We rent radio-controlled vehicles to event tracks, indoors and out, where strangers drive them all day. We want to add a one-sixth-scale tracked chair: an open cockpit with a seat, and a dummy six-barrel gun beside the rider.

1. Volume is 100 a year. It is a premium product; durability and repair come before price.
2. It carries one seated figure of up to 0.5 kg. Customers will also lift the whole vehicle by its seat.
3. With the gun pointing ahead it fits a case 380 mm long, 320 mm wide and 320 mm high inside. It weighs 5 kg at most without the figure.
4. It does 0.55 m/s on the flat, climbs 15° all day with its figure, and takes a 30° ramp for ten seconds.
5. Its tracks follow 6 mm cables lying on the floor. Standing with its figure aboard, it has 35 mm clear under the cockpit.
6. By radio the gun pans 45° each way and tilts from 15° down to 30° up, measured from the cockpit. Its barrels turn at about 360 rpm. A dot shows where it points; any laser is class 2 or lower to IEC 60825-1.
7. It runs on the packs we own: 11.1 V, 2200 mAh, 105 x 34 x 22 mm, with an XT60 plug. One pack gives 30 minutes of hard driving, and an attendant changes it without tools.
8. It works in dust, sand and grit, but not in rain.
9. A blocked track or blocked barrels must not burn out a motor. Loss of signal stops everything.
10. Stretched tracks can be taken up, and wheels, tracks and motors replaced, with ordinary bench tools.
11. The maker is a small model-engineering workshop. There is no budget for mould tools, and one fitter builds each unit at a bench.

**Design reasoning**

**What the tracks must pull**

I size the drive at the limits: 5 kg plus 0.5 kg is 54 N. A 15° slope takes 54 x sin 15° = 14 N, and I allow a tenth of the weight, 5 N, for drag: 19 N in all. The 30° ramp takes 27 + 5 = 32 N.

Lifting by the seat puts the same 54 N through the seat's mounts, and off-centre if the hand is on the headrest.

**Keeping the motors off the ground**

| Choice | Taken | Alternative | Why it loses |
|---|---|---|---|
| Track shape | Triangular pod, sprocket axis 100 mm up | Sprocket at ground level | With a 28.8 mm pitch radius its axis is 33 mm up. A 36 mm motor on it clears the floor by 15 mm, not 35 |
| Pod pivot | On the sprocket axis | A pivot 30 mm away | 15° of swing moves the sprocket 8 mm against the idlers; the tensioner has about 5 mm of spring travel |
| Road wheels | Sprung cranks with rockers | Wheels fixed to the pod | A 6 mm cable lifts the pod and leaves the other wheels hanging |
| Steering | One motor a track | One motor with clutches | Needs clutches and brakes; two motors steer by speed alone |
| Shaped plastic | Powder-printed nylon | Moulding | Needs tools that 100 a year can't pay for |

The cockpit is 120 mm wide. It hangs between tracks 54 mm wide, with 29 mm on each side for pivots and shocks.

**Sprocket drive**

Each side has a 12 V planetary gearmotor rated at 0.3 N m, with a 0.9 N m peak. Rated pull is 0.3 / 0.0288 = 10.4 N a track, or 21 N for both, against 19 N. Peak pull is 62 N against 32 N. Nine teeth take two 10 mm links each, so 185 rpm gives 0.55 m/s.

The sprocket has its own 8 mm shaft in two 8 x 16 x 5 bearings. At peak its load is at most two 22 N track runs plus 31 N of pull, 75 N. That acts 11.5 mm outside the outer bearing's middle: 860 N mm, or 17 MPa in the shaft. A brass dog in a slot passes torque only, so the gearbox carries none of this load.

**A pod that swings on the drive housing**

The turned housing has a 20 mm journal round the output shaft. The pod's hub turns on it in two 20 x 27 x 4 bearings, 12 mm apart.

One long coil-over a side holds the cockpit 5° nose-up. Two springs of 1.2 N/mm at a 68 mm lever give 0.2 N m a degree, so the motors' rated 0.6 N m pitches the cockpit 3°. The nose-up stop is 4° away, so hard starts reach its rubber. Stiffer springs would pass more shock to the figure; I accept the touch.

**Following a cable**

Each pod has two cranks, pushed apart at the top by one short coil-over. Each crank carries a rocker with two pairs of 30 mm wheels. The 15 N in the shock, at levers of 24 and 37 mm, supports 9.7 N a bogie, or 39 N on four: about the vehicle's weight. A crank's 13° lifts its rocker pin 8.6 mm, of which the figure uses about 1 mm.

**Keeping the track on**

The front idler sits on a sliding arm, pushed by a 46 N spring. That puts 22 N in the track, twice the rated pull. The arm runs on two small bearings in slots, between PTFE liners. The shock's upper post clamps in a slot with 11 mm of adjustment. Removing two links takes 20 / 1.9 = 10.5 mm, and links must go in pairs because two kinds alternate.

A stall can push the spring fully in, which frees about 3 mm of track. I estimate that a tooth needs 4.6 mm to jump; this is to be tested.

**Gun**

A folded steel mast carries the pan servo, and a bent yoke under it carries the tilt servo. Even 0.2 kg at 50 mm from the tilt axis needs only 0.1 N m, against 0.15 N m steady. A small gearmotor turns the barrels through 18 and 46 teeth: 925 x 18 / 46 = 362 rpm. The laser module is class 2.

**Pieces and how they are made**

| Pieces | Material | Process and what it asks |
|---|---|---|
| Side frames 5 mm, pod plates 3 mm, cranks and idler arms 4 mm, rockers 5.7 mm | Aluminium 6061-T6 | Laser-cut, holes milled or reamed: flat profiles |
| Cross, seat and rear bars | Aluminium 6061-T6 | Sawn 6 mm square bar, drilled and tapped in a jig |
| Housings, hubs, sprockets, idlers, wheels | Aluminium 6061-T6 | Turned: dishes open to the ends |
| Floor, footplate, cage, panels | Aluminium 5052-H32, 1 to 1.5 mm | Laser, brake: inside radius equal to thickness |
| Hatch, flap, ears, mast, yoke, cradle | Stainless 304, 1 to 2 mm | Laser, brake |
| Shafts, axles, crank and clip posts | Stainless 303 | Bar, turned or threaded |
| Bushes, spacers, dogs, small gears | Brass C360 | Turned; gears hobbed |
| Slide liners; tyres | PTFE; rubber | Sheet: liners punched and knife-cut, as PTFE gives off toxic fumes under a laser; tyres laser-cut |
| Seat, armrests, covers, gun body | PA12 | Powder-printed: openings to let powder out |

Track chain, motors, servos, shocks, bearings, radio and speed controllers are bought.

**Power and wiring**

The pack lies in a tray under the footplate and seat. Its XT60 hangs below the nose, so it unplugs from outside. Two body clips free the hatch, and a hook-and-loop strap holds the pack.

A 10 A fuse guards the rail. Each drive motor has a resettable fuse that holds 1.35 A and trips at 2.7 A, below the 3.5 A stall at 12 V. A smaller one guards the barrel motor. The gun's leads climb the mast in one sleeve, with free loops at pan and tilt.

**Build and service**

1. Build the tub on the right frame: floor with electrics, bars, then the left panel and frame.
2. Bolt in the drives, then fit footplate, flap, hatch, seat, rear cover and cage.
3. Add the mast, armrests and display.
4. Hang each pod; add idlers, bogies and sprocket; close the track with its last pin and set the tension.
5. Fit the gun, tie the loom and set the receiver's failsafe.

A motor comes out with its housing through the 40 mm hole in the frame. The pod must come off first and the leads be unsoldered: the price of pivoting on the drive.

**Check against the brief**

- Volume: met; no mould tools. Price: not costed.
- Figure 0.5 kg: met, at a tenth of the lifting load. Lifting by the headrest puts about 60 N on each rear seat mount, 20 mm from the frame: 74 MPa in the seat bar, which is safe against a yield of 276 MPa. The printed seat is to be tested.
- Case: met, at about 337 x 286 x 287 mm. Panned fully right, the muzzle reaches some 70 mm outside the track.
- Mass: 4.0 kg estimated; to be weighed.
- Speed: met, 0.55 m/s at the pack's nominal 11.1 V; it falls as the pack runs down. 15°: rated torque suffices if drag stays within my allowance; to be tested. At 40 °C the fuses hold only about 1.1 A, which this climb draws. 30° for ten seconds: torque suffices; grip and fuse time to be tested. Grip needs tan 30° = 0.58; bare nylon gives about 0.4 on a smooth ramp, so the links need rubber pads.
- 6 mm cables: met under the road wheels, where a rocker halves the lift to 3 mm, of a crank's 8.6. Missed under the idlers, which can't rise: there a cable tips the whole pod by 6 mm in 234, or 1.5°. The idlers' axles must go up by at least 9 mm, 6 for the cable, 1 for the figure's sag and 2 for the track's 22 N, which then pulls the pod down on its wheels; and the pods must be sprung against rocking, as two cranks on one shock let them tip some 3° until an idler is down again. The exact height, the fit of track and tensioner, and how far the pods still rock back on ramps, have to be worked out.
- Clearance: not yet sure, at about 38 mm under the plug and its leads against 35. The main springs' tolerance can take those 3 mm, so their preload must be adjustable. At the nose-down stop it falls to about 15 mm.
- Gun angles and barrel speed: met, with servos of 120° travel. Dot: class 2, but red is faint in sunlight; a green module is to be tried. The gun passes a shock screw and an armrest by an estimated 3 to 4 mm; to be tested.
- Pack: fits. Both motors at their rated 1.2 A, plus 0.3 A for the rest, draw 2.7 A; 80% of 2.2 Ah lasts 39 minutes: met. Changing needs no tools; reaching the strap is to be tested.
- Grit: pod and road-wheel bearings are sealed; life to be tested. Those of the idlers, their arms, the output shafts and the barrels must be specified sealed too.
- Blocked track or barrels: fuses trip below stall at 12 V; to be tested. At 9 V a track motor stalls at 3.5 x 9 / 12 = 2.6 A, which may not trip its fuse: the speed controllers must limit stall current, and the fuses can then be larger. Signal loss: everything stops; to be tested. On a slope the speed controllers must also brake, which isn't specified yet. The receiver's failsafe is set channel by channel: the drives go to neutral, barrels and dot to off, and pan and tilt hold their last position. At the servo's 0.16 s for 60°, even a full 90° pan already begun ends in 90 x 0.16 / 60 = 0.24 s. A receiver that sends every channel to neutral would first swing the gun to its centre, by up to 45°. This one may cost more.
- Repair: met, though a motor is slow to reach.
- Reversing into a wall strikes the printed tank first, as it stands about 6 mm behind the tracks. It comes off with two screws, but needs a bumper, as the hood leaves it only 5 mm to move forward.

The model below still has the low idlers, on pods not yet sprung against rocking. They hold up its release, as they leave a need of the brief unmet. So do the track motors' fuses, the bare nylon links, and the speed controllers and unsealed bearings as now specified.

design.py (build123d, millimetres) builds the pieces and their assembly, and ends with product, the parts list, where each made piece names the folder of its shop programs. Its other words: bodies: what moves as one, the first standing still; joins: how the copies of a body hold; joints: a tree, each at 0 in the pose drawn; stops: copies that meet at the end of a range; loops: pins that close a linkage; couples: gears, screws, belts and cables; rolls: how it runs on the floor; springs: their two ends; cables: drawn only; order: each copy with the way it comes from, and how far; show: about six seconds of the product at work; along: threaded on before the wire is fixed; carries: the load of its use; yearly: how many are made in a year; spec: the ratings, loads, sizes and flows of such a product; drives: what moves each axis; tools: tool points with their payload. Part 1 of 4:

FILE: design.py
import math
from collections import defaultdict
from contextlib import contextmanager
from functools import cache
from typing import NamedTuple

from build123d import *


# ---------------------------------------------------------------- sizes
# +x is the rider's left and -y is forward. Pairs are (y, z) from the sprocket axis.
# Turned outlines are lists of (diameter, height).
AXLE_Z = 100  # sprocket axis above the floor
PITCH = 5  # the cockpit stands nose-up on its springs
PLAY = 0.1  # at each side of a pivoting plate
EDGE = 0.3  # lead-in on turned edges
CLEAR = {1.6: 1.8, 2: 2.2, 2.5: 2.8, 3: 3.3, 4: 4.1}  # screw holes
CLINCH_HOLE, GRIP = 4.2, 0.01  # bearings are pressed into seats that much smaller
WHEEL_BEARING, SHAFT_BEARING, POD_BEARING = (4, 5.6, 9, 4), (8, 10.6, 16, 5), (20, 22.8, 27, 4)  # bore, over the inner ring, outside, width
WHEEL_SEAT_D, SHAFT_SEAT, POD_SEAT = [round(sizes[2] - GRIP, 2) for sizes in (WHEEL_BEARING, SHAFT_BEARING, POD_BEARING)]
PILOT = {1.7: 1.3, 2.2: 1.7, 2.9: 2.3}  # for screws that form their thread in nylon


class Sheet(NamedTuple):
    thick: float
    radius: float = 0  # inside its bends
    bends: tuple = ()  # (from, to, angle, index of the bend that carries it); what lies left of the line folds


def k_factor(thick, radius):
    return 0.38 if radius <= thick else 0.43 if radius <= 3 * thick else 0.5


def allowance(thick, radius, angle):
    return math.radians(abs(angle)) * (radius + k_factor(thick, radius) * thick)


def setback(thick, radius, angle):
    """From the middle of a bend in the flat to the sharp corner of the folded underside."""
    return (radius + thick * (angle > 0)) * math.tan(math.radians(abs(angle)) / 2) - allowance(thick, radius, angle) / 2


def polar(length, angle, origin=(0, 0)):
    return origin[0] + length * math.cos(math.radians(angle)), origin[1] + length * math.sin(math.radians(angle))


def turned_by(point, angle):
    return polar(math.hypot(*point), math.degrees(math.atan2(point[1], point[0])) + angle)


def solve(error, low, high):
    for _ in range(40):
        middle = (low + high) / 2
        low, high = (middle, high) if (error(middle) > 0) == (error(low) > 0) else (low, middle)
    return low


# Cockpit
FRAME_X, FRAME_T, BELLY = 55, 5, -53
FRAME_OUT = FRAME_X + FRAME_T
NOSE, CREASE, CHIN = (-175, -22), (-130, 6), (-138, BELLY)
FRAME = [(*NOSE, 4), (*CHIN, 6), (14, BELLY, 10), (44, -10, 8), (44, 12, 6), (69, 39, 4), (69, 51, 4), (44, 87, 3), (-48, 87, 3), (-56, 70, 6), (-58, 48, 2), (-70, 48, 3), (-91, 6, 6), (*CREASE, 6)]
TRUSS = [[(-159, -22), (-134.5, -8), (-134.5, -43)], [(-129, -7), (-92, -26), (-129, -42)], [(-120, -4), (-82, -22.5), (-47, -4)],
         [(-124, -47), (-82, -29), (-40, -47)], [(-76, -26), (-37, -6), (-37, -43)]]
LOUVRES = [[(-81 + (z - 9) / 2, z), (-81 + (z + high - 9) / 2, z + high), (-42, z + high), (-42, z)] for z, high in ((9, 6), (19, 6), (29, 12))]
WINDOWS = [*LOUVRES, [(-25, 43), (-1, 43), (-5, 29), (-25, 20)], [(3, 43), (20, 43), (3, 27)],
           [(27, 43), (62, 43), (35, 13), (13, 28)], [(6, 53), (25, 53), (25, 73), (6, 73)], [(-30, -44), (-30, -22), (-6, -36), (-6, -44)]]
SPARE_HOLES = [((-128, 0), 4), ((-155, -14.5), 3), ((-68, 44.5), 2), ((-72, 36), 2), ((-76, 28), 2)]
MESH_T, MESH_PITCH, MESH_HEX = 1, 6.5, 5
MESH = [FRAME[0], (-137, BELLY + 1, 5), (10, BELLY + 1, 5), (10, -26, 2), (-14, -23, 8), (-27, -6, 8), (-27, 5.5, 2), (-129, 5.5, 5)]
TUB_X = FRAME_X - MESH_T
BAR, BAR_WINDOW, BAR_TAP, BAR_HOLE_X, SEAT_HOLE_X = 6, 6.1, 10, 17.5, 34
NOSE_BAR, DECK_BAR_Y, SEAT_BAR_Y, SEAT_BAR_Z, SEAT_POST = (-165, -22), (-120, -92), (-78, -35), 1, 10
REAR_BARS = [(38, 2), (50, 58)]
FLOOR_T, FLOOR_Y, FLOOR_WALL, FLOOR_SCREW_Y, FLOOR_SCREW_Z = 1.5, (-136, 8), 13, (-130, -33, 2), -45
FLOOR_BEND = TUB_X - setback(FLOOR_T, FLOOR_T, 90)
FLOOR_TAIL_Y, FLOOR_TAIL, FLOOR_TAIL_FOLD = 13, 48, 55  # the rear wall rises to the engine cover
FLOOR_TAIL_LINE = FLOOR_TAIL_Y - setback(FLOOR_T, FLOOR_T, FLOOR_TAIL_FOLD)
FLOOR = Sheet(FLOOR_T, FLOOR_T, (((-60, FLOOR_TAIL_LINE), (60, FLOOR_TAIL_LINE), FLOOR_TAIL_FOLD, None),
                                 *[((s * FLOOR_BEND, FLOOR_Y[s > 0] + s), (s * FLOOR_BEND, FLOOR_Y[s < 0] - s), 90, None) for s in (1, -1)]))
HATCH_T, HATCH_SPAN, HATCH_POST, HATCH_HALF = 1.5, (7.5, 46), 14, 62  # along the frame's edge from the nose
HATCH_LEADS = (46, 35)  # the battery's leads leave through a grommet in a keyhole
HATCH_SLOPE = math.degrees(math.atan2(CHIN[1] - NOSE[1], CHIN[0] - NOSE[0]))
TONGUE, TONGUE_RELIEF, HATCH_SWING = (18, 12), 1.5, 10  # the hatch's lower edge hooks over the floor, and it swings up on to its posts
TONGUE_CORNER = (BELLY + FLOOR_T + PLAY - NOSE[1] + HATCH_T * math.cos(math.radians(HATCH_SLOPE))) / math.sin(math.radians(HATCH_SLOPE))
TONGUE_LINE = TONGUE_CORNER - setback(HATCH_T, HATCH_T, -HATCH_SLOPE)
HATCH = Sheet(HATCH_T, HATCH_T, (((-TONGUE[0] / 2 - 0.5, TONGUE_LINE), (TONGUE[0] / 2 + 0.5, TONGUE_LINE), -HATCH_SLOPE, None),))
CLIP_POST = [(2.5, -5), (2.5, -1), (1.8, -1), (1.8, 0), (4, 0), (4, 4), (3, 5)]
CLIP_WIRE, CLIP_HOLE_Z, CLIP_TURN, CLIP_SLOT = 1, 2.3, 50, (1, 1)
FOOT_T, TREAD_T, FOOT_SLOPE, FOOT_FLAT, FOOT_RAMP, FOOT_LIP, FOOT_SCREW = 1.5, 0.8, 33, 43, 36, 8.5, 9
FOOT_AT = (CREASE[0] + 0.5, CREASE[1] - FOOT_T - TREAD_T)
FOOT_CREASE = setback(FOOT_T, FOOT_T, -FOOT_SLOPE)
FOOT_REAR = FOOT_FLAT - setback(FOOT_T, FOOT_T, 90)
FOOTPLATE = Sheet(FOOT_T, FOOT_T, (((60, FOOT_CREASE), (-60, FOOT_CREASE), -FOOT_SLOPE, None), ((-60, FOOT_REAR), (60, FOOT_REAR), 90, None)))
TREAD_CREASE = FOOT_CREASE + (allowance(FOOT_T, FOOT_T, FOOT_SLOPE) - allowance(TREAD_T, 2 * FOOT_T, FOOT_SLOPE)) / 2
TREAD = Sheet(TREAD_T, 2 * FOOT_T, (((60, TREAD_CREASE), (-60, TREAD_CREASE), -FOOT_SLOPE, None),))
TREAD_HALF, TREAD_LONG, TREAD_PITCH, TREAD_MARK, TREAD_DEEP = 50, 35, 7, (4, 0.5), 0.25
TREAD_SCREWS, RAMP_SCREW, TREAD_SLITS = [(27, 17), (27, 29)], 26, (33, -32, 4, 2.2)  # slits: middle of each row, count, pitch
FLAP_T, FLAP_SLOPE, FLAP_LONG, FLAP_FACET, FLAP_TOP, FLAP_FOLDS = 1, 28, 46, 8, 14, (42, 12)
FLAP_HALF, FLAP_TAPER_FROM, FLAP_TOP_HALF = (53.5, 37), 8, 29
FLAP_LINES = (FLAP_LONG, FLAP_LONG + FLAP_FACET)
FLAP = Sheet(FLAP_T, FLAP_T, tuple(((-60, y), (60, y), a, k - 1 if k else None) for k, (y, a) in enumerate(zip(FLAP_LINES, FLAP_FOLDS))))
EAR_TAPER = math.degrees(math.atan2(FLAP_HALF[0] - FLAP_HALF[1], FLAP_LONG - FLAP_TAPER_FROM))
EAR_LONG, EAR_FOOT, EAR_FOLD, EAR_SCREWS, EAR_SCREW_IN = 40, 8, 78, (5, 15, 25, 35), 5
EAR = [(-1, 0), (EAR_LONG, 0), (EAR_LONG, 2), (EAR_LONG + 6, 10.5), (-1, 20), (-6, 19)]
EAR_SLOTS, EAR_SLOT_LEAN, EAR_HOLE = [((13, 10), 10), ((21, 9.3), 9), ((29, 8.6), 7), ((37, 8), 3.4)], 62, (3, 7)
CAGE_T, CAGE_LEAN, CAGE_TOP, CAGE_KNEE, CAGE_FOOT, CAGE_Y = 1.5, 29, 134, 95, 18, (30, 64)
CAGE_SLANT = (CAGE_TOP - CAGE_KNEE) / math.cos(math.radians(CAGE_LEAN))
CAGE_HALF = FRAME_X - CAGE_T - CAGE_SLANT * math.sin(math.radians(CAGE_LEAN))
CAGE_FOLD = CAGE_HALF - setback(CAGE_T, CAGE_T, CAGE_LEAN - 90)
CAGE_BEND = CAGE_FOLD + CAGE_SLANT - setback(CAGE_T, CAGE_T, CAGE_LEAN - 90) - setback(CAGE_T, CAGE_T, -CAGE_LEAN)
CAGE = Sheet(CAGE_T, CAGE_T, (((CAGE_FOLD, 70), (CAGE_FOLD, -30), CAGE_LEAN - 90, None), ((-CAGE_FOLD, -30), (-CAGE_FOLD, 70), CAGE_LEAN - 90, None),
                              ((CAGE_BEND, 70), (CAGE_BEND, -30), -CAGE_LEAN, 0), ((-CAGE_BEND, -30), (-CAGE_BEND, 70), -CAGE_LEAN, 1)))
CAGE_SCREW_Y, CAGE_SCREW_Z = (-8, 8, 24), 82
PANEL_T, PANEL_Y, PANEL_Z, PANEL_GAP, PANEL_SCREWS, PANEL_VENTS = 1, (-13.5, 37), (47, 78), 5, [(-8, 51.5), (32, 73.5)], [(31, 66.5), (31.5, 61), (32, 55.5)]
PANEL_LINE = PANEL_Y[0] + setback(PANEL_T, PANEL_T, -90)  # its front edge is folded back to the frame
PANEL = Sheet(PANEL_T, PANEL_T, (((PANEL_LINE, PANEL_Z[0] - 1), (PANEL_LINE, PANEL_Z[1] + 1), -90, None),))
STAYS = {"Upper stay": ((40, 81), (64, 49)), "Lower stay": ((64, 41.5), (69, 17))}
STAY_EYE = 6.5

# Seat rows from its front lip to its top: half width, then the middle of the shell and its rim
SEAT = [(23, -94, 23, -96, 25), (34, -87, 24, -90, 30), (41, -75, 22, -79, 37), (43.5, -59, 20, -65, 46), (43.5, -42, 19, -52, 50), (42.5, -25, 22, -41, 55),
        (42, -11, 32, -34, 62), (42, -2, 49, -31, 74), (42.5, 5, 70, -25, 89), (43, 13, 92, -10, 103), (43, 19, 112, 3, 117), (41.5, 22, 127, 8, 129),
        (37, 23, 138, 10, 139), (29, 22, 148, 12, 148), (22.5, 21, 157, 14, 157), (18.5, 20, 170, 15, 170), (14, 19, 182, 15, 182), (11, 18, 187, 15, 187)]
SEAT_WALL, SEAT_BEAD, CUSHION, CUSHION_ROWS = 2.4, 1.8, 4, (1, 13)
SEAT_WINDOW = [(6.5, 143), (28, 141), (17.5, 155), (6.5, 152)]
SEAT_TONGUE, SEAT_PIPING = [(-7.5, 134, 2), (7.5, 134, 2), (4.5, 151, 2), (-4.5, 151, 2)], ((0.91, 0.945), (-0.945, -0.91))
HEADREST = [(152, 6, 5), (156, 20, 8), (163, 20.5, 9), (175, 17, 9), (185, 13, 8), (189, 9.5, 4)]  # height, half width, thickness
REST_X, REST_Y, REST_Z, STICK_AT, STICK_LEAN = (44, 58), (-104, -59), 53, (51, 68), (35, 22)
REST_SCREWS, REST_LUG, REST_WALL, REST_BOX_X, REST_BOX_SCREWS = [(-51, 57), (-49, 66)], 9, 3, 69.5, [(-94, 68), (-78, 69)]
REST_BOX_BEVEL = 3  # on the control box's outer front edge, where the lowered barrels pass
DISPLAY_AT, DISPLAY_YAW, DISPLAY_LEAN, DISPLAY, DISPLAY_LOW, DISPLAY_BACK = (74, -114, 41), 54, 13, (44, 42, 13), 23, 5
DISPLAY_SCREW, DISPLAY_SINK, DISPLAY_CLIP, DISPLAY_LEG = (18, 16.5), 3, (10, 36), (24, 31)
DISPLAY_PLUG, DISPLAY_PLUG_AT, DISPLAY_BEVEL = (5, 7, 3), (18, -8), (26, 8, 3)  # on its back; the bevel runs between the top corners
STAND_T = 1.2
STAND = Sheet(STAND_T, STAND_T, (((10, setback(STAND_T, STAND_T, -90)), (-10, setback(STAND_T, STAND_T, -90)), -90, None),))
COVER_WALL, DECK_HALF, HOOD_HALF, SWITCH_Z, SWITCH_LEADS_Z = 1.6, 54, 44, 60, -7  # the main switch sits in the hood's back
DECK = [(41, -22), (120, -22), (117, 2), (108, 11), (41, 11)]
HOOD = [(53, 5), (90, 5), (90, 74), (80, 89), (53, 89)]
TANK_AT, TANK_D, TANK_HALF, TANK_FOOT = (109, 29), 28, 62, (30, 103)

# Track drive
MOTOR_X, MOTOR_D, GEARBOX_L, MOTOR_L, MOTOR_PCD, MOTOR_BOSS, MOTOR_SHAFT = 70, 36, 33, 62, 28, (22, 2.5), (8, 20, 15)  # the face of a 36 mm planetary gearbox
TAB, TAB_AT, TAB_X = (4.8, 0.5, 4), (5, -11), MOTOR_X - MOTOR_L - 2.5  # the motor's solder tabs
PROTECTOR, PROTECTOR_LEG = (9, 3), (0.8, 5, 5.5)  # a radial PTC: its disc; wire, pitch and length of its legs
HOUSING_X, HOUSING_PCD, HOUSING_SCREWS, FLANGE_TOP, BARREL_TOP, CIRCLIP_Z = 57, 46, 8, 6, 21, 39
HOUSING = ([(39.9, 0), (39.9, 3), (52, 3), (52, FLANGE_TOP), (40, FLANGE_TOP), (40, BARREL_TOP), (22, BARREL_TOP), (22, BARREL_TOP + 1), (19.98, BARREL_TOP + 1), (19.98, CIRCLIP_Z), (19, CIRCLIP_Z), (19, CIRCLIP_Z + 1.3), (19.98, CIRCLIP_Z + 1.3), (19.98, 50)],
           [(36.3, 0), (36.3, 13), (MOTOR_BOSS[0] + 0.1, 13), (MOTOR_BOSS[0] + 0.1, 16), (16.6, 16), (16.6, 35), (SHAFT_SEAT, 36), (SHAFT_SEAT, 42), (14, 42), (14, 45), (SHAFT_SEAT, 45), (SHAFT_SEAT, 50)])
HOUSING_SEAT, MOTOR_SCREW_SEAT, MOTOR_SCREW_BORE = 40, 18, 5.9
DOG_X, DOG, DOG_LUG, SET_SCREW_Z = 74, (14, 11), (4, 5), (3.5, 8)  # hub's diameter and length; lugs' width and height
SHAFT_X, SHAFT_BEARINGS, KEY_Z, KEY = 86, (94, 102), 28.5, (8, 2, 1.2)
SHAFT = [(14, 0), (14, 6.5), (10, 6.5), (10, 8), (7.98, 8), (7.98, 33.8)]
SHAFT_SOCKET, SHAFT_SLOT, SHAFT_TAP = (8.6, 5), DOG_LUG[0] + 2 * PLAY, 9.5  # the dog passes torque only, and floats 1 mm each way
HUB_X, HUB_PCD, HUB_SCREWS, HUB_BEARINGS, HUB_SPIGOT = 78.5, 36, 6, (79, 91), 31
HUB = ([(42, 0), (42, 7), (HUB_SPIGOT - 0.1, 7), (HUB_SPIGOT - 0.1, 16.5)], [(POD_SEAT, 0), (POD_SEAT, 4.5), (25, 4.5), (25, 12.5), (POD_SEAT, 12.5), (POD_SEAT, 16.5)])

# Tracks and running gear
TRACK_X, TRACK_W, LINK, LINKS, KNUCKLE, GROUSER, SIPE_X = 116, 54, 10, 68, 2, 4, 9
TEETH, TOOTH_X, TOOTH_TIP, TOOTH_RISE, RIM, SPROCKET_HOLES = 9, 16.5, 1.3, 1, 3, (18, 44.6, 4)
SPROCKET_R = LINK / 2 / math.sin(math.pi / (2 * TEETH))
TOOTH_GAP_R, SPROCKET_D, SPROCKET_HALF, SPROCKET_WEB, SPROCKET_BORE = 2.5, 62, TOOTH_X + RIM / 2, (-6, 4), 8
SPROCKET = ([(SPROCKET_D, -18), (SPROCKET_D, -15), (40, -15), (34, -9), (34, 9), (40, 15), (SPROCKET_D, 15), (SPROCKET_D, 18)],
            [(26, -18), (26, SPROCKET_WEB[0]), (SPROCKET_BORE, SPROCKET_WEB[0]), (SPROCKET_BORE, SPROCKET_WEB[1]), (29, SPROCKET_WEB[1]), (29, 10), (38, 18)])
IDLER_Z, FRONT_IDLER_Y, REAR_IDLER_Y, IDLER_D, IDLER_PCD, IDLER_BEARINGS = -68.5, -146, 88, 50, 16, (-8, 5)
IDLER_BORE = [(43, -23), (30, -14), (30, -8), (WHEEL_SEAT_D, -8), (WHEEL_SEAT_D, -4), (7.4, -4), (7.4, 5), (WHEEL_SEAT_D, 5), (WHEEL_SEAT_D, 9), (16, 9), (22, 13), (39, 18), (44, 23)]
FRONT_IDLER = ([(IDLER_D, -23), (IDLER_D, -12), (36, -12), (36, 12), (IDLER_D, 12), (IDLER_D, 23)], IDLER_BORE)
TYRE_Z, TYRE, TYRE_WALL, TYRE_STRETCH = 17, Sheet(6), 2.5, 1.03  # rubber bands, stretched into the rims' grooves


def tyre_groove(over, z):
    low, high = z - TYRE.thick / 2 - PLAY, z + TYRE.thick / 2 + PLAY
    return [(over - 1, low), (over - 2 * TYRE_WALL, low), (over - 2 * TYRE_WALL, high), (over - 1, high)]


REAR_IDLER = ([(49, -23), *tyre_groove(IDLER_D, -TYRE_Z), (49, -12), (38, -12), (38, 12), (49, 12), *tyre_groove(IDLER_D, TYRE_Z), (49, 23)], IDLER_BORE)
WHEEL_Z, WHEEL_D, WHEEL_SEAT, AXLE, AXLE_THREAD, AXLE_SOCKET = -79, 30, 17, 48, 9, (2, 2.5, 1.95, 3.5)  # socket: key and depth, then its drill and depth
AXLE_D, AXLE_PLAIN = WHEEL_BEARING[0] - 0.02, AXLE / 2 - AXLE_THREAD - 1  # ground between its threads, to slide in the bearings
WHEEL = ([(5.5, 4), (5.5, 5), (8, 5), (8, 12), (29, 12), *tyre_groove(WHEEL_D, TYRE_Z), (29, 22)], [(4.05, 4), (4.05, WHEEL_SEAT), (16, WHEEL_SEAT), (22, 19.5), (24, 22)])
BOGIE_Y, CRANK_GAP, CRANK_Z, CRANK_T, ROCKER_ARM = -32.5, 8.5, -69, 4, 17
ROCKER_PLATE, ROCKER_T = 6, 5.7  # faced thinner than its two bearings reach under their flanges, so that their rings always butt
CRANK_PIN, CRANK_EYE, CRANK_SEAT, STOP_PIN, STOP_HOLE, PIVOT_D = (-37, WHEEL_Z - CRANK_Z), (-23.5, 24), 8, 8.5, 7.5, 6
DOWEL, DOWEL_SEAT, BEARING_FLANGE = 3, 2.98, (10.3, 1)  # the stop pins, and the flange of an F684 bearing
CRANK = [(-46, -17, 6), (-31, 29, 3), (-18.5, 29, 3), (-16.5, 12, 6), (0, 12, 6), (7, 4, 6), (7, -7, 6.5), (-7, -7, 6), (-14, -1, 6), (-27, -1, 5), (-31, -17, 6)]
ROCKER = [(-ROCKER_ARM - 6.5, -6.5, 6), (ROCKER_ARM + 6.5, -6.5, 6), (ROCKER_ARM + 6.5, 5.5, 6), (0, 16, 10), (-ROCKER_ARM - 6.5, 5.5, 6)]
ROCKER_FLANGE, ROCKER_FACE = (9, 1.8), ROCKER_T - ROCKER_PLATE / 2  # its bush's flange; the faced side, from the track's middle
CRANK_X = TRACK_X + ROCKER_FACE + PLAY + ROCKER_FLANGE[1]
PLATE_X, PLATE = 85.5, Sheet(3)
PLATE_OUT = PLATE_X + PLATE.thick
POD_PLATE = [(-110, -76, 5), (66, -76, 20), (76, -81, 12), (101, -81, 11), (101, -61, 11), (13, 23, 20), (-8, 23, 20), (-110, -30, 8)]
POD_WINDOWS = [[(-57, -51), (-9, -51), (-9, -59), (-57, -59)], [(-103, -49), (-92, -49), (-92, -56), (-103, -56)], [(24, -32), (54, -63), (24, -63)]]
POD_MESH = [(-88, -35), (-80, -35), (-72, -35), (-84, -28), (-76, -28), (-68, -28), (-84, -42), (-76, -42)]
STOP_PLATE, STOP_OUTLINE = Sheet(1.5), [(12.2, -5.5), (20, 6.5), (18, 14)]
CRANK_POST_L, CRANK_POST_FLATS = CRANK_X - PLAY - STOP_PLATE.thick - PLATE_OUT, (7, 6)
CRANK_JOURNAL = CRANK_X + CRANK_T + PLAY - PLATE_OUT
CRANK_POST = [(4, -9), (4, 0), (9, 0), (9, CRANK_POST_L), (PIVOT_D - 0.08, CRANK_POST_L), (PIVOT_D - 0.08, CRANK_JOURNAL), (3, CRANK_JOURNAL), (3, CRANK_JOURNAL + 1.5), (4, CRANK_JOURNAL + 1.5), (4, CRANK_JOURNAL + 7.5)]
ARM, GUIDE_Y, GUIDE_Z = Sheet(4), (-100, -71), -66
# The arm's two slots run on 684 bearings, and its faces between PTFE liners
LINER, GUIDE_STRIP, GUIDE_WASHER, GUIDE_SLOT = Sheet(1), (46, 20), (14, 1.5), WHEEL_BEARING[2] + 0.06
GUIDE_BUSH = (5.5, LINER.thick + PLAY)
ARM_OUT = PLATE_X - GUIDE_BUSH[1]
IDLER_ARM = [(-159, -81, 11), (-134, -81, 12), (-124, -76, 20), (-49.5, -76, 8), (-49.5, -56, 8), (-125, -56, 2), (-114, -44, 3), (-120, -36.5, 4), (-159, -59, 11)]


class Shock(NamedTuple):
    length: float  # between the eyes, as it sits
    stroke: tuple  # in and out from there
    body: float
    rod: float
    foot: float  # from the lower eye to the spring's cup
    collar: float = 0  # from the upper eye to the spring's seat; 0 without a spring
    wire: float = 0
    coils: float = 0
    free: float = 0
    spring: float = 13  # outside


EYE_D, EYE_W, EYE_PIN, SHOCK_D, SHOCK_FLUTES, PISTON = 8, 4, 4.5, 10, 12, (8.4, 3)
JOURNAL = EYE_W + 2 * PLAY
SHORT_POST = (PLATE_X - FRAME_OUT - 2 * JOURNAL) / 3
SHORT_POST_L = SHORT_POST + JOURNAL
LONG_POST = 2 * SHORT_POST + JOURNAL
ARM_POST = PLATE_OUT + SHORT_POST - ARM_OUT
MAIN_TOP, MAIN_FOOT, DAMPER_TOP, DAMPER_FOOT, POD_SWING = (-40.5, 74), (-102, -39), (-33.5, 39), (-84, -51), (-11, 4)
TENSION_FOOT, TENSION_SLOPE = (-121, -44), 23.5
TENSION_SET = (-9, 2)  # the upper post is clamped in a slot, which takes up more than a pair of links


def pod_stroke(top, foot):
    reach = [math.dist(turned_by(top, -PITCH), turned_by(foot, angle)) for angle in (0, *POD_SWING)]
    return reach[0], (reach[1] - reach[0], reach[2] - reach[0])


# 1.2 N/mm; 6.3 N as it sits holds the cockpit's nose up. The motors' rated 0.6 N m pitches it 3 deg; it takes 2.5 N m to bottom
MAIN = Shock(*pod_stroke(MAIN_TOP, MAIN_FOOT), 76, 7.5, 15, 27, 1.3, 13, 98, 13.5)
DAMPER = Shock(*pod_stroke(DAMPER_TOP, DAMPER_FOOT), 60, 6.5, 26)
SHORT = Shock(2 * (CRANK_GAP - CRANK_EYE[0]), (-6, 2), 43, 3, 10, 14, 1.2, 6, 47)  # 2.1 N/mm; 15 N as it sits
# 2.7 N/mm; 46 N as it sits holds 22 N in the track, twice the rated pull. Fully in it frees 3 mm of track, and a tooth needs 4.6 to jump
TENSION = Shock(SHORT.length, (-1.4, 3.6), 43, 3, 10, 14, 1.4, 7, 57, 14)
SHOCKS = {"Main shock": MAIN, "Damper": DAMPER, "Short shock": SHORT, "Tension shock": TENSION}
TENSION_TOP = polar(TENSION.length, TENSION_SLOPE, TENSION_FOOT)
IDLER_SLIDE = sorted(solve(lambda y: math.dist(TENSION_TOP, (TENSION_FOOT[0] + y, TENSION_FOOT[1])) - TENSION.length - s, -10, 10) for s in TENSION.stroke)
ARM_TRAVEL = [round(slide + setting, 1) for slide, setting in zip(IDLER_SLIDE, TENSION_SET)]
CRANK_SWING, CRANK_PEG = (-13, 4.5), (-5.5, 7.5)
CRANK_LIFT = 12  # as one wheel climbs a step its crank rises too
ROCKER_SWING = 2 * math.degrees(math.asin((STOP_HOLE - DOWEL) / 4 / STOP_PIN))

# Gun mount
WEDGE, WEDGE_Y, WEDGE_Z, WEDGE_TOE, WEDGE_SCREWS = (20, 28), -10, 64, 2, [(-5, 60), (-5, 68)]
MAST_YAW, MAST_T, MAST_HALF, MAST_LOW, MAST_KNEE, MAST_TOP, MAST_REACH, MAST_END, MAST_LIP, MAST_GRID = 50, 2, 16.5, -12, 54, 86, 27, 82, 9, 8
WEDGE_L = WEDGE_TOE + WEDGE[0] / 2 * math.tan(math.radians(MAST_YAW))  # along its middle
MAST_FOLD = math.degrees(math.atan2(MAST_REACH, MAST_TOP - MAST_KNEE))
MAST_LINE_1 = MAST_KNEE - setback(MAST_T, MAST_T, MAST_FOLD)
MAST_LINE_2 = MAST_LINE_1 + math.hypot(MAST_REACH, MAST_TOP - MAST_KNEE) - setback(MAST_T, MAST_T, MAST_FOLD) - setback(MAST_T, MAST_T, 90 - MAST_FOLD)
MAST_FLAT = MAST_LINE_2 - setback(MAST_T, MAST_T, 90 - MAST_FOLD) - MAST_REACH  # add a reach to find it in the flat
MAST_SET = setback(MAST_T, MAST_T, 90)
MAST_LINE_3, MAST_SIDE, PAN_REACH = MAST_FLAT + MAST_END - MAST_SET, MAST_HALF - MAST_SET, 68
MAST_RELIEF = 4.5  # the side flanges stop this far from each cross bend but the last
MAST_SKIRTS = [(MAST_LOW, MAST_LINE_1 - MAST_RELIEF), (MAST_LINE_1 + MAST_RELIEF, MAST_LINE_2 - MAST_RELIEF), (MAST_LINE_2 + MAST_RELIEF, MAST_LINE_3 - 2.5)]
MAST = Sheet(MAST_T, MAST_T, (((-13, MAST_LINE_1), (13, MAST_LINE_1), MAST_FOLD, None), ((-13, MAST_LINE_2), (13, MAST_LINE_2), 90 - MAST_FOLD, 0), ((-13, MAST_LINE_3), (13, MAST_LINE_3), 90, 1),
                              *[((s * MAST_SIDE, ends[s > 0] + s), (s * MAST_SIDE, ends[s < 0] - s), 90, on) for ends, on in zip(MAST_SKIRTS, (None, 0, 1)) for s in (1, -1)]))
SERVO, SERVO_AXIS, SERVO_EARS, SERVO_HOLES, SERVO_TOP, SERVO_DEEP, SERVO_EAR_T, HORN_FACE, HORN_HOLE = (23, 12), 6, 32.5, (8.5, -19.5), 4.5, 22, 2, 12.5, 6
SERVO_SEAMS = (5, 19.5)
YOKE_T, YOKE_R, YOKE_X, YOKE_Y, TILT_DROP, YOKE_LOW = 2, 16, 16.5, (-12.5, 23.5), 15, 9.5
YOKE_LINE = YOKE_X - setback(YOKE_T, YOKE_T, -90)
YOKE_AXIS = YOKE_LINE - setback(YOKE_T, YOKE_T, -90) + TILT_DROP
YOKE = Sheet(YOKE_T, YOKE_T, (((YOKE_LINE, 30), (YOKE_LINE, -20), -90, None),))
TILT, BORE_X, BORE_DROP = 6.5, -2.5, 28
HORN_X, HUB_LONG = YOKE_X + YOKE_T - HORN_FACE - BORE_X, 14.5

# Gun, from its bore under the tilt axis; pairs are (x, z)
CRADLE_T, CRADLE_Z, CRADLE_FRONT, CRADLE_SCREW, HUB_FEET, SIGHT_X, SIGHT_FEET = 1, 19, -12, (17, 11), (-3, 3), -15, (-4, 4)
CRADLE_LINE = CRADLE_FRONT + setback(CRADLE_T, CRADLE_T, -90)
CRADLE = Sheet(CRADLE_T, CRADLE_T, (((25, CRADLE_LINE), (-25, CRADLE_LINE), -90, None),))
MODULE, RING_TEETH, PINION_TEETH, BACKLASH, GEAR_FACE, PEG_R = 0.6, 46, 18, 0.1, -5, 7
IDLER_GEAR = (MODULE * (RING_TEETH + PINION_TEETH) / 2, 0)
PINION_ANGLE = -45
PINION = polar(MODULE * PINION_TEETH, PINION_ANGLE, IDLER_GEAR)
RING_GEAR = ([(5.5, -1), (5.5, 0), (MODULE * (RING_TEETH + 2), 0), (MODULE * (RING_TEETH + 2), 4)], [(4.05, -1), (4.05, 4)])
SMALL_GEAR_D, SMALL_GEAR_W, PINION_SET = MODULE * (PINION_TEETH + 2), 3, 4.8
IDLE_GEAR = ([(SMALL_GEAR_D, 0), (SMALL_GEAR_D, SMALL_GEAR_W)], [(2.05, 0), (2.05, SMALL_GEAR_W)])
PINION_GEAR = ([(SMALL_GEAR_D, 0), (SMALL_GEAR_D, SMALL_GEAR_W), (8, SMALL_GEAR_W), (8, 7)], [(3, 0), (3, 7)])
GUN_FACE, GUN_REAR, GUN_BEARINGS, GEAR_FLOOR, SPIN_MOTOR_Y, COVER_FRONT = -4, 44, (-4, 18), -5.3, -2.2, -15.5
GUN_SEAT, GUN_PIN = 8.94, 1.95  # reamed in the nylon for the bearings and the idle gear's pin
SPIN_BOSS, SPIN_SCREW_SINK = 4, 1.7  # the barrel motor's boss sits in a hole reamed with the idle pin's, which sets the mesh
SPIN_POD_D, SPIN_POD_L = 18, 27
SPIN_POD_BEVEL, SPIN_POD_BEVEL_ANGLE = (4, 7), 60  # under the motor pod's rear end, where it swings over the main shock's top screw: depth and length
COVER_SCREWS = [polar(9, angle, PINION) for angle in (75, 35, -10, -165)]
FEED_PAD, FEED_PORT, FEED_SCREWS = (16, 8.5, 18.5, 6), (14, 21, 41, 8), [(16, 11.5), (16, 15.5), (14, 24)]  # on the gun's right: height from the bore, from, to, width
LASER, LASER_Y, SIGHT_Z, SIGHT_LONG, SIGHT_SLIT, SIGHT_LUG, SIGHT_SCREW = [(6, 0), (6, 18), (5, 18), (5, 22)], 8, 4.5, 13, (2.5, 0.7), 7, 4.9
ROTOR_BACK, BARREL_D, BARREL_R, BARREL_L, BARREL_RINGS = -9, 3.6, 5.2, 118, [(56, 6, 17), (96, 2.5, 18), (106, 2.5, 18), (113, 3, 18)]

# Electrics on the floor
BATTERY, BATTERY_Y, STRAP, STRAP_Y, PAD = (34, 105, 22), -70, (16, 1), -100, Sheet(1.5)
TRAY, TRAY_FLOOR, TRAY_WALL, TRAY_LIP, TRAY_BOSS = (36, 107, 14), 1.2, 1.6, 2, (8, 58)  # its room takes a 3S 2200 mAh pack
ESC, ESC_AT, RECEIVER, RECEIVER_AT = (28, 34, 16), (35, -37), (26, 44, 14), (-34, -86)  # board and receiver leave the pack's first 14 mm free to pinch
RADIO_SWITCH, RADIO_SWITCHES = (20, 12, 5), {"barrels": (-39, -11), "sight": (-39, 2)}
BOARD, BOARD_AT, BOARD_HOLES, BOARD_POST = (29, 52, 1.6), (35.5, -82), (21, 44), 5
SOCKETS = {"supply": (0, -21), "switch": (0, -3), "left": (7, 5), "right": (-7, 5), "gun": (0, 20.5)}  # on the board
PLUG, PLUG_AT, PLUG_HOLE = (32, 8, 16), (-6, -132), (-37, -127)
SLEEVE, P_CLIP, P_CLIP_AT, TIE = 6, (10, 1.2, 11, 4.4), (-43, 56), (2.5, 1)  # the loom's clip: width, band, from cable to screw, hole

# Rubber grommet
RUBBER_GROMMET_HOLE = 10  # hole in the panel
RUBBER_GROMMET_T = 1.5  # panel thickness
RUBBER_GROMMET_BORE = 7  # bore, for the cable
RUBBER_GROMMET_OD = 14  # flange diameter
RUBBER_GROMMET_F = 2  # flange thickness, each side
RUBBER_GROMMET_H = 5.5  # height over all
RUBBER_GROMMET_SKIN = 0  # skin that closes the bore at the outer face, 0 if open

# Plain rings: outside, bore, length
SHAFT_SPACER, COLLAR, WASHER, SPROCKET_WASHER = 3, 1, 0.8, 2.5
RINGS = {"Shaft spacer": (10, 8.05, SHAFT_SPACER), "Pivot washer": (22.5, 20.1, 1), "Pivot spacer": (22.5, 20.1, 8), "Idler spacer": (5.5, 4.05, 9), "Barrel spacer": (5.5, 4.05, 18), "Bearing collar": (5.5, 4.05, COLLAR),
         "Crank bush": (CRANK_SEAT + 0.04, PIVOT_D, CRANK_T), "Guide bush": (GUIDE_BUSH[0], 4.05, GUIDE_BUSH[1]), "Sprocket washer": (14, 3.1, SPROCKET_WASHER)}


# ---------------------------------------------------------------- ways of building
LOW, HIGH = (Align.CENTER, Align.CENTER, Align.MIN), (Align.CENTER, Align.CENTER, Align.MAX)
FLIP = Rot(180, 0, 0)


def outline(corners, radius=0):
    """A face through corners (x, y) or (x, y, radius)."""
    with BuildSketch(mode=Mode.PRIVATE) as sketch:
        points = [c[:2] for c in corners]
        area = sum(a[0] * b[1] - a[1] * b[0] for a, b in zip(points, points[1:] + points[:1]))
        Polygon(*(points if area > 0 else points[::-1]), align=None)
        for corner in corners:
            if r := corner[2] if len(corner) > 2 else radius:
                fillet(sketch.vertices().sort_by_distance((*corner[:2], 0))[0], r)
    return sketch.sketch


def holes(places, diameter):
    """Discs for round holes, as a sketch of their own."""
    with BuildSketch(mode=Mode.PRIVATE) as sketch:
        with Locations(*places):
            Circle(diameter / 2)
    return sketch.sketch


def circle_of(count, diameter, start=0, centre=(0, 0)):
    return [polar(diameter / 2, start + 360 * k / count, centre) for k in range(count)]


def section(outside, inside=(), edge=EDGE):
    """Outer and inner outline of a turned piece, rising, with its square outer corners broken."""
    inside = inside or [(0, outside[0][1]), (0, outside[-1][1])]
    loop = [Vector(d / 2, z) for d, z in (*outside, *inside[::-1])]
    out = [[], []]
    for k, here in enumerate(loop):
        before, after = loop[k - 1] - here, loop[(k + 1) % len(loop)] - here
        size = round(min(edge, 0.3 * before.length, 0.3 * after.length), 1)
        square = here.X > 0 and size and after.normalized().cross(before.normalized()).Z > 0.99
        out[k >= len(outside)] += [(round(2 * p.X, 3), round(p.Y, 3)) for p in ((here + before.normalized() * size, here + after.normalized() * size) if square else (here,))]
    return out[0], out[1][::-1]


def turned(outside, inside=(), edge=EDGE):
    outer, inner = section(outside, inside, edge)
    with BuildPart(mode=Mode.PRIVATE) as piece:
        with BuildSketch(Plane.XZ):
            Polygon(*[(d / 2, z) for d, z in (*outer, *inner[::-1])], align=None)
        revolve(axis=Axis.Z)
    return piece.part


def tube(outside, bore, length, start=0):
    return [(outside, start), (outside, start + length)], [(bore, start), (bore, start + length)]


def bend_frame(bend):
    return Location(Plane((*bend[0], 0), x_dir=(bend[1][0] - bend[0][0], bend[1][1] - bend[0][1], 0), z_dir=(0, 0, 1)))


def flange(sheet, index):
    """Takes a place in the flat, beyond that bend, to its place on the folded piece."""
    if index is None:
        return Location()
    bend = sheet.bends[index]
    half, axis = allowance(sheet.thick, sheet.radius, bend[2]) / 2, sheet.thick + sheet.radius if bend[2] > 0 else -sheet.radius
    return flange(sheet, bend[3]) * bend_frame(bend) * Pos(0, -half, axis) * Rot(bend[2], 0, 0) * Pos(0, -half, -axis) * bend_frame(bend).inverse()


def folded(flat, sheet, marks=None):
    """A blank folded along its bends; marks are engraved in its top."""
    blank, solids, beyond = flat.face(), [], []
    zones = [bend_frame(b) * Pos(math.dist(b[0], b[1]) / 2, 0) * Face.make_rect(math.dist(b[0], b[1]), allowance(sheet.thick, sheet.radius, b[2])) for b in sheet.bends]
    for index, (bend, zone) in enumerate(zip(sheet.bends, zones)):
        frame, half = bend_frame(bend), allowance(sheet.thick, sheet.radius, bend[2]) / 2
        axis = Axis((0, -half, sheet.thick + sheet.radius if bend[2] > 0 else -sheet.radius), (math.copysign(1, bend[2]), 0, 0))
        for strip in (blank & zone).faces():
            box = (frame.inverse() * strip).bounding_box()
            cut = Face.make_rect(box.size.X, sheet.thick, Plane.XZ.offset(half).shift_origin((box.center().X, -half, sheet.thick / 2)))
            solids.append(flange(sheet, bend[3]) * frame * Solid.revolve(cut, abs(bend[2]), axis))
            beyond.append((index, (frame * Pos(box.center().X, half + 0.05)).position))
    for face in (blank.cut(*zones) if zones else blank).faces():
        solid = Solid.extrude(face, (0, 0, sheet.thick))
        if here := [m for m in (marks.faces() if marks else ()) if face.is_inside(m.center())]:
            solid = solid.cut(*[Pos(0, 0, sheet.thick) * Solid.extrude(m, (0, 0, -TREAD_DEEP)) for m in here])
        solids.append(flange(sheet, next((index for index, point in beyond if face.is_inside(point)), None)) * solid)
    with BuildPart(mode=Mode.PRIVATE) as piece:
        add(solids[-1].fuse(*solids[:-1], tol=1e-4) if zones else solids[-1])
    return piece.part


def on_side(x):
    """Sketches here take (y, z) and grow toward +x."""
    return Plane.YZ.offset(x)


def on_front(y):
    """Sketches here take (x, z) and grow forward."""
    return Plane.XZ.offset(-y)


def facing(origin, normal, across=(0, 0, 1)):
    return Location(Plane(origin, x_dir=across, z_dir=normal))


def inside_triangle(point, corners, margin):
    sides = [((b[0] - a[0]) * (point[1] - a[1]) - (b[1] - a[1]) * (point[0] - a[0])) / math.dist(a, b) for a, b in zip(corners, corners[1:] + corners[:1])]
    return min(sides) > -margin or max(sides) < margin


# ---------------------------------------------------------------- cockpit
def bar_places():
    """Centre and roll of the four bars under the footplate and flap."""
    under_ramp = polar(BAR / 2, FOOT_SLOPE - 90, polar(-FOOT_SCREW, FOOT_SLOPE, FOOT_AT))
    return [(NOSE_BAR, -FLAP_SLOPE), (under_ramp, FOOT_SLOPE), *[((y, FOOT_AT[1] - BAR / 2), 0) for y in DECK_BAR_Y]]


def tub_screws():
    return [*[at for at, _ in bar_places()], *[(y, SEAT_BAR_Z) for y in SEAT_BAR_Y], *[(y, FLOOR_SCREW_Z) for y in FLOOR_SCREW_Y]]


def frame_holes():
    """Place, diameter, and whether it is tapped."""
    return [*[(at, CLEAR[3], False) for at in (*tub_screws(), *REAR_BARS, *WEDGE_SCREWS)],
            *[(at, CLEAR[2.5], False) for at in (*REST_SCREWS, *[(y, CAGE_SCREW_Z) for y in CAGE_SCREW_Y])],
            *[(at, 2.5, True) for at in (*circle_of(HOUSING_SCREWS, HOUSING_PCD, 22.5), *STAYS["Upper stay"], STAYS["Lower stay"][0])],
            *[(at, 3, True) for at in (MAIN_TOP, DAMPER_TOP, P_CLIP_AT, *PANEL_SCREWS)],
            *[(at, d, False) for at, d in SPARE_HOLES]]


CLIP_POST_AT, CLIP_POST_TAP = polar(HATCH_POST, HATCH_SLOPE, NOSE), 9


def flat_side_frame():
    with BuildSketch() as flat:
        add(outline(FRAME))
        for window in TRUSS + WINDOWS:
            add(outline(window, 1.6), mode=Mode.SUBTRACT)
    return flat.sketch


def make_side_frame():
    with BuildPart() as frame:
        extrude(flat_side_frame(), FRAME_T)
        with BuildSketch():
            Circle(HOUSING_SEAT / 2)
            for at, d, _ in frame_holes():
                add(holes([at], d))
        extrude(amount=FRAME_T, mode=Mode.SUBTRACT)
        with Locations(facing((*CLIP_POST_AT, FRAME_T / 2), (*polar(1, HATCH_SLOPE + 90), 0))):
            Cylinder(1.25, CLIP_POST_TAP, align=LOW, mode=Mode.SUBTRACT)
    return frame.part


def flat_honeycomb_panel():
    grid = [(-160 + MESH_PITCH * (i + j % 2 / 2), -45 + MESH_PITCH * j * math.sqrt(3) / 2) for i in range(20) for j in range(8)]
    cells = [p for p in grid if any(inside_triangle(p, t, 1.5) for t in TRUSS) and min(math.dist(p, s) for s in tub_screws()) > 7]
    with BuildSketch() as flat:
        add(outline(MESH))
        with Locations(*cells):
            RegularPolygon(MESH_HEX / 2, 6, major_radius=False, rotation=30, mode=Mode.SUBTRACT)
        add(holes(tub_screws(), CLEAR[3]), mode=Mode.SUBTRACT)
        with Locations(*[Location((*at, 0), (0, 0, roll)) for at, roll in bar_places()]):
            Rectangle(BAR_WINDOW, BAR_WINDOW, mode=Mode.SUBTRACT)  # each holds a cross bar at its angle
    return flat.sketch


def make_honeycomb_panel():
    with BuildPart() as panel:
        extrude(flat_honeycomb_panel(), MESH_T)
    return panel.part


BARS = {"Cross bar": (FRAME_X, BAR_HOLE_X, 2.5), "Seat bar": (TUB_X, SEAT_HOLE_X, CLEAR[3]), "Rear bar": (FRAME_X, SEAT_HOLE_X, CLEAR[3])}  # half length, cross holes


def square_bar(half, hole_x, hole):
    with BuildPart() as bar:
        Box(2 * half, BAR, BAR)
        with Locations((-hole_x, 0), (hole_x, 0)):
            Hole(hole / 2)
        with Locations(*[facing((s * half, 0, 0), (s, 0, 0)) for s in (1, -1)]):
            Hole(1.5, BAR_TAP)
    return bar.part


def make_cross_bar():
    return square_bar(*BARS["Cross bar"])


def make_seat_bar():
    return square_bar(*BARS["Seat bar"])


def make_rear_bar():
    return square_bar(*BARS["Rear bar"])


def board_screws():
    return [(BOARD_AT[0] + i * BOARD_HOLES[0] / 2, BOARD_AT[1] + j * BOARD_HOLES[1] / 2) for i in (1, -1) for j in (1, -1)]


def tray_screws():
    return [(s * TRAY_BOSS[0], BATTERY_Y + TRAY_BOSS[1]) for s in (1, -1)]


def flat_floor_pan():
    corner, tail = FLOOR_BEND - setback(FLOOR_T, FLOOR_T, 90), FLOOR_TAIL_LINE - setback(FLOOR_T, FLOOR_T, FLOOR_TAIL_FOLD) + FLOOR_TAIL
    neck, wide = TUB_X - 2 * FLOOR_T - 0.5, FRAME_X - 0.3
    half = [(corner + FLOOR_WALL, FLOOR_Y[0], 2), (corner + FLOOR_WALL, FLOOR_Y[1], 2), (neck, FLOOR_Y[1]), (neck, FLOOR_TAIL_LINE + 2), (wide, FLOOR_TAIL_LINE + 2, 1), (wide, tail, 2)]
    with BuildSketch() as flat:
        add(outline(half + [(-x, *rest) for x, *rest in half[::-1]]))
        add(holes([(s * (corner + FLOOR_SCREW_Z - BELLY), y) for s in (1, -1) for y in FLOOR_SCREW_Y], CLINCH_HOLE), mode=Mode.SUBTRACT)
        add(holes(board_screws(), CLEAR[2.5]), mode=Mode.SUBTRACT)
        add(holes(tray_screws(), 2.4), mode=Mode.SUBTRACT)
        with Locations(*[(s * (BATTERY[0] + STRAP[1]) / 2, STRAP_Y) for s in (1, -1)]):
            SlotOverall(STRAP[0] + 3, 2.5, rotation=90, mode=Mode.SUBTRACT)  # for the battery strap
        add(holes([PLUG_HOLE], RUBBER_GROMMET_HOLE), mode=Mode.SUBTRACT)  # for the supply leads
        with Locations((PLUG_AT[0] - PLUG[0] / 4, PLUG_AT[1] + PLUG[1] / 2 + 0.8)):
            SlotOverall(TIE[0] + 2.5, 2, mode=Mode.SUBTRACT)  # for the socket's tie
    return flat.sketch


def make_floor_pan():
    return folded(flat_floor_pan(), FLOOR)


def strap_notches():
    with BuildSketch(mode=Mode.PRIVATE) as notches:
        with Locations(*[(s * (BATTERY[0] / 2 + 1.8), STRAP_Y - BATTERY_Y) for s in (1, -1)]):
            Rectangle(4, STRAP[0] + 1)
    return notches.sketch


def make_battery_tray():
    wide, long, high = TRAY
    front, lip, walls_from = -long / 2, TRAY_FLOOR + PAD.thick + TRAY_LIP, STRAP_Y - BATTERY_Y + STRAP[0] / 2 + 1
    with BuildPart() as tray:
        Box(wide, long, TRAY_FLOOR, align=LOW)
        extrude(strap_notches(), TRAY_FLOOR, mode=Mode.SUBTRACT)
        with BuildSketch(Plane.YZ):
            add(outline([(walls_from, 0), (long / 2 + TRAY_WALL, 0), (long / 2 + TRAY_WALL, high), (walls_from + 10, high), (walls_from, lip)]))
        extrude(amount=wide / 2 + TRAY_WALL, both=True)  # side walls and end wall
        with Locations((0, 0, TRAY_FLOOR)):
            Box(wide, long, high, align=LOW, mode=Mode.SUBTRACT)
        with BuildSketch(Plane.YZ):
            add(outline([(front - 3, 0), (front, 0), (front, lip), (front - 1, lip), (front - 3, TRAY_FLOOR)]))
        extrude(amount=wide / 2, both=True)  # the pack rides over this lip and drops behind it
        with Locations(*[(x, y - BATTERY_Y) for x, y in tray_screws()]):
            Cylinder(3.5, 7, align=LOW)
            Cylinder(PILOT[2.2] / 2, 7, align=LOW, mode=Mode.SUBTRACT)
    return tray.part


def flat_foam_pad():
    with BuildSketch() as flat:
        RectangleRounded(TRAY[0] - 0.5, TRAY[1] - 0.5, 1.5)
        add(strap_notches(), mode=Mode.SUBTRACT)
    return flat.sketch


def make_foam_pad():
    with BuildPart() as pad:
        extrude(flat_foam_pad(), PAD.thick)
    return pad.part

def flat_hatch():
    top, low = HATCH_SPAN
    with BuildSketch() as flat:
        add(outline([(-HATCH_HALF, top), (HATCH_HALF, top), (HATCH_HALF, top + 12), (FRAME_OUT, top + 16), (FRAME_OUT, low), (-FRAME_OUT, low), (-FRAME_OUT, top + 16), (-HATCH_HALF, top + 12)], 2))
        with Locations(*[(s * (FRAME_X + FRAME_T / 2), HATCH_POST - 0.4) for s in (1, -1)]):
            SlotCenterToCenter(0.8, 4.6, rotation=90, mode=Mode.SUBTRACT)
        with Locations((0, TONGUE_LINE - 2.5)):
            Rectangle(TONGUE[0] + 2 * TONGUE_RELIEF, low, align=(Align.CENTER, Align.MIN), mode=Mode.SUBTRACT)
        add(outline([(s * TONGUE[0] / 2, TONGUE_LINE + y, r) for s, y, r in ((-1, -3, 0), (1, -3, 0), (1, TONGUE[1], 3), (-1, TONGUE[1], 3))]))
        with Locations(HATCH_LEADS):  # the grommet, slit to go round the battery's leads, slides out through the neck
            Circle(RUBBER_GROMMET_HOLE / 2, mode=Mode.SUBTRACT)
            Rectangle(RUBBER_GROMMET_HOLE - 2, low, align=(Align.CENTER, Align.MIN), mode=Mode.SUBTRACT)
    return flat.sketch


def make_hatch():
    return folded(flat_hatch(), HATCH)


def make_clip_post():
    with BuildPart() as post:
        add(turned(CLIP_POST))
        with Locations((0, 0, CLIP_HOLE_Z)):
            Cylinder(0.6, 5, rotation=(0, 90, 0), mode=Mode.SUBTRACT)
        with Locations((0, 0, CLIP_POST[-1][1])):
            Box(5, *CLIP_SLOT, align=HIGH, mode=Mode.SUBTRACT)  # for a screwdriver
    return post.part


def ramp_screws(crease, sheet, down=FOOT_SCREW):
    """A pair of screws so far down the ramp, in the flat of a sheet that lies on it."""
    past = down - FOOT_T * math.tan(math.radians(FOOT_SLOPE / 2))
    return [(s * BAR_HOLE_X, crease - allowance(sheet.thick, sheet.radius, FOOT_SLOPE) / 2 - past) for s in (1, -1)]


def flat_footplate():
    rear = FOOT_REAR - setback(FOOT_T, FOOT_T, 90) + FOOT_LIP
    with BuildSketch() as flat:
        add(outline([(s * (TUB_X - 0.3), y) for s, y in ((-1, -FOOT_RAMP), (1, -FOOT_RAMP), (1, rear), (-1, rear))], 1))
        add(holes(ramp_screws(FOOT_CREASE, FOOTPLATE), CLEAR[2.5]), mode=Mode.SUBTRACT)
        add(holes(TREAD_SCREWS + ramp_screws(FOOT_CREASE, FOOTPLATE, RAMP_SCREW), CLEAR[2]), mode=Mode.SUBTRACT)
    return flat.sketch


def make_footplate():
    return folded(flat_footplate(), FOOTPLATE)


def tread_marks(x_span, y_span, pitch, keep_off):
    """Middle and slant of each dash of a chequer pattern."""
    counts = [int((b - a) / (pitch / 2)) + 1 for a, b in (x_span, y_span)]
    x0, y0 = [(a + b - (n - 1) * pitch / 2) / 2 for (a, b), n in zip((x_span, y_span), counts)]
    dashes = [(x0 + i * pitch / 2, y0 + j * pitch / 2, 45 if j % 2 else -45) for j in range(counts[1]) for i in range(counts[0]) if (i + j) % 2 == 0]
    return [d for d in dashes if all(math.dist(d[:2], p) > 4.5 for p in keep_off)]


def dashes(marks, length):
    with BuildSketch(mode=Mode.PRIVATE) as sketch:
        with Locations(*[Location((x, y, 0), (0, 0, a)) for x, y, a in marks]):
            Rectangle(length, TREAD_MARK[1])
    return sketch.sketch


def tread_slits():
    x, y, count, pitch = TREAD_SLITS
    return [(s * x + (k - (count - 1) / 2) * pitch, y) for s in (1, -1) for k in range(count)]


def tread_plate_marks():
    across = (3 - TREAD_HALF, TREAD_HALF - 3)
    screws = [*ramp_screws(TREAD_CREASE, TREAD), *ramp_screws(TREAD_CREASE, TREAD, RAMP_SCREW), *TREAD_SCREWS, *tread_slits()]
    return [m for span in ((3.5, TREAD_LONG - 2.5), (2.5 - TREAD_LONG, -3.5)) for m in tread_marks(across, span, TREAD_PITCH, screws)], TREAD_MARK[0]


def flat_tread_plate():
    with BuildSketch() as flat:
        RectangleRounded(2 * TREAD_HALF, 2 * TREAD_LONG, 1)
        add(holes(ramp_screws(TREAD_CREASE, TREAD), CLEAR[2.5]), mode=Mode.SUBTRACT)
        add(holes(TREAD_SCREWS + ramp_screws(TREAD_CREASE, TREAD, RAMP_SCREW), CLEAR[2]), mode=Mode.SUBTRACT)
        with Locations(*tread_slits()):
            SlotOverall(2.6, 1, rotation=90, mode=Mode.SUBTRACT)
    return flat.sketch


def make_tread_plate():
    return folded(flat_tread_plate(), TREAD, dashes(*tread_plate_marks()))


def ear_frame(side):
    """On the flap: x runs forward along its slanted edge."""
    return Pos(side * (FLAP_HALF[0] - 1), FLAP_TAPER_FROM, FLAP_T) * Rot(0, 0, 90 + side * EAR_TAPER)


def ear_sheet(side):
    return Sheet(FLAP_T, FLAP_T, (((side * 60, 0), (-side * 60, 0), EAR_FOLD, None),))


def flap_screws():
    """Those that fill the holes of the optional winch's fairlead and lamps: place in the flat, and bend."""
    return [((s * x, y), bend) for s in (1, -1) for x, y, bend in ((32.5, FLAP_LONG + FLAP_FACET / 2, 0), (27, FLAP_LINES[1] + 9, 1), (20.5, FLAP_LINES[1] + 9, 1))]


def flat_flap():
    top = FLAP_LINES[1] + FLAP_TOP
    half = [(FLAP_HALF[0], -4, 1), (FLAP_HALF[0], FLAP_TAPER_FROM, 2), (FLAP_HALF[1], FLAP_LONG - 1, 0), (FLAP_HALF[1], FLAP_LINES[1] + 5, 3), (FLAP_TOP_HALF, top, 3)]
    with BuildSketch() as flat:
        add(outline(half + [(-x, y, r) for x, y, r in half[::-1]]))
        with Locations((0, FLAP_LINES[1] + 7.5)):
            SlotOverall(22, 4.5, mode=Mode.SUBTRACT)  # for a winch line
            with Locations((-15.5, 0), (15.5, 0)):
                Circle(1, mode=Mode.SUBTRACT)
        add(holes([(s * BAR_HOLE_X, 0) for s in (1, -1)], CLEAR[2.5]), mode=Mode.SUBTRACT)
        add(holes([tuple((ear_frame(s) * Pos(x, s * EAR_SCREW_IN)).position)[:2] for s in (1, -1) for x in EAR_SCREWS], CLEAR[2]), mode=Mode.SUBTRACT)
        add(holes([at for at, _ in flap_screws()], CLEAR[2]), mode=Mode.SUBTRACT)
    return flat.sketch


def make_flap():
    return folded(flat_flap(), FLAP)


def flat_ear(side):
    with BuildSketch() as flat:
        add(outline([(EAR[0][0], side * EAR_FOOT, 1), (EAR_LONG - 1, side * EAR_FOOT, 1), (EAR_LONG - 1, -side * 2, 0), *[(x, -side * y, 0.8) for x, y in EAR[3:]], (EAR[0][0], -side * 2, 0)]))
        for (x, y), length in EAR_SLOTS:
            with Locations((x, -side * y)):
                SlotOverall(length, 3, rotation=-side * EAR_SLOT_LEAN, mode=Mode.SUBTRACT)
        add(holes([(x, side * EAR_SCREW_IN) for x in EAR_SCREWS], CLEAR[2]), mode=Mode.SUBTRACT)
        add(holes([(EAR_HOLE[0], -side * EAR_HOLE[1])], 1.5), mode=Mode.SUBTRACT)
    return flat.sketch


def make_ear(side):
    return folded(flat_ear(side), ear_sheet(side))


def flat_cage():
    knee, foot = CAGE_BEND - CAGE_FOLD, CAGE_BEND - setback(CAGE_T, CAGE_T, -CAGE_LEAN) - CAGE_KNEE
    side = [(2, CAGE_Y[0], 0), (17, 20, 3), (33, 0, 3), (knee - 5, -22, 2), (knee + CAGE_FOOT, -22, 2), (knee + CAGE_FOOT, 42, 2), (knee + 2, 46, 0), (knee - 2, 46, 0), (2, CAGE_Y[1], 0)]
    windows = [[(5, 34), (5, 58), (37, 42), (18, 25)], [(22, 21), (38, 36), (38, 2)]]
    with BuildSketch() as flat:
        add(outline([(CAGE_FOLD + x, y, r) for x, y, r in side] + [(-CAGE_FOLD - x, y, r) for x, y, r in side[::-1]]))
        for s in (1, -1):
            for window in windows:
                add(outline([(s * (CAGE_FOLD + x), y) for x, y in window], 2), mode=Mode.SUBTRACT)
            add(outline([(s * x, y) for x, y in ((2.5, 35), (CAGE_FOLD - 5, 35), (CAGE_FOLD - 5, 58), (2.5, 58))], 2), mode=Mode.SUBTRACT)
            add(holes([(s * (foot + 2 * CAGE_KNEE - CAGE_SCREW_Z), y) for y in CAGE_SCREW_Y], CLEAR[2.5]), mode=Mode.SUBTRACT)
    return flat.sketch


def make_cage():
    return folded(flat_cage(), CAGE)


def side_panel_marks():
    return tread_marks((PANEL_Y[0] + 3.5, PANEL_Y[1] - 13), (PANEL_Z[0] + 3, PANEL_Z[1] - 3), 5, PANEL_SCREWS), 2.6


def flat_side_panel():
    lip = PANEL_LINE + setback(PANEL_T, PANEL_T, -90) - PANEL_GAP + 0.4
    with BuildSketch() as flat:
        add(outline([(lip, PANEL_Z[0], 1), (PANEL_Y[1] + 4, PANEL_Z[0]), (PANEL_Y[1], PANEL_Z[1]), (lip, PANEL_Z[1], 1)], 2))
        with Locations(*PANEL_VENTS):
            SlotOverall(7, 2.2, rotation=50, mode=Mode.SUBTRACT)
        add(holes(PANEL_SCREWS, CLEAR[3]), mode=Mode.SUBTRACT)
    return flat.sketch


def make_side_panel():
    return folded(flat_side_panel(), PANEL, dashes(*side_panel_marks()))


def seat_point(row, across, lift=0.0):
    """On the shell's middle surface, across from -1 to 1; lift is toward the rider."""
    half, y, z, rim_y, rim_z = row
    up = Vector(0, rim_y - y, rim_z - z)
    normal = (up.normalized() * half - Vector(3 * up.length * across * abs(across), 0, 0)).normalized()
    return Vector(half * across, y, z) + up * abs(across) ** 3 + normal * lift
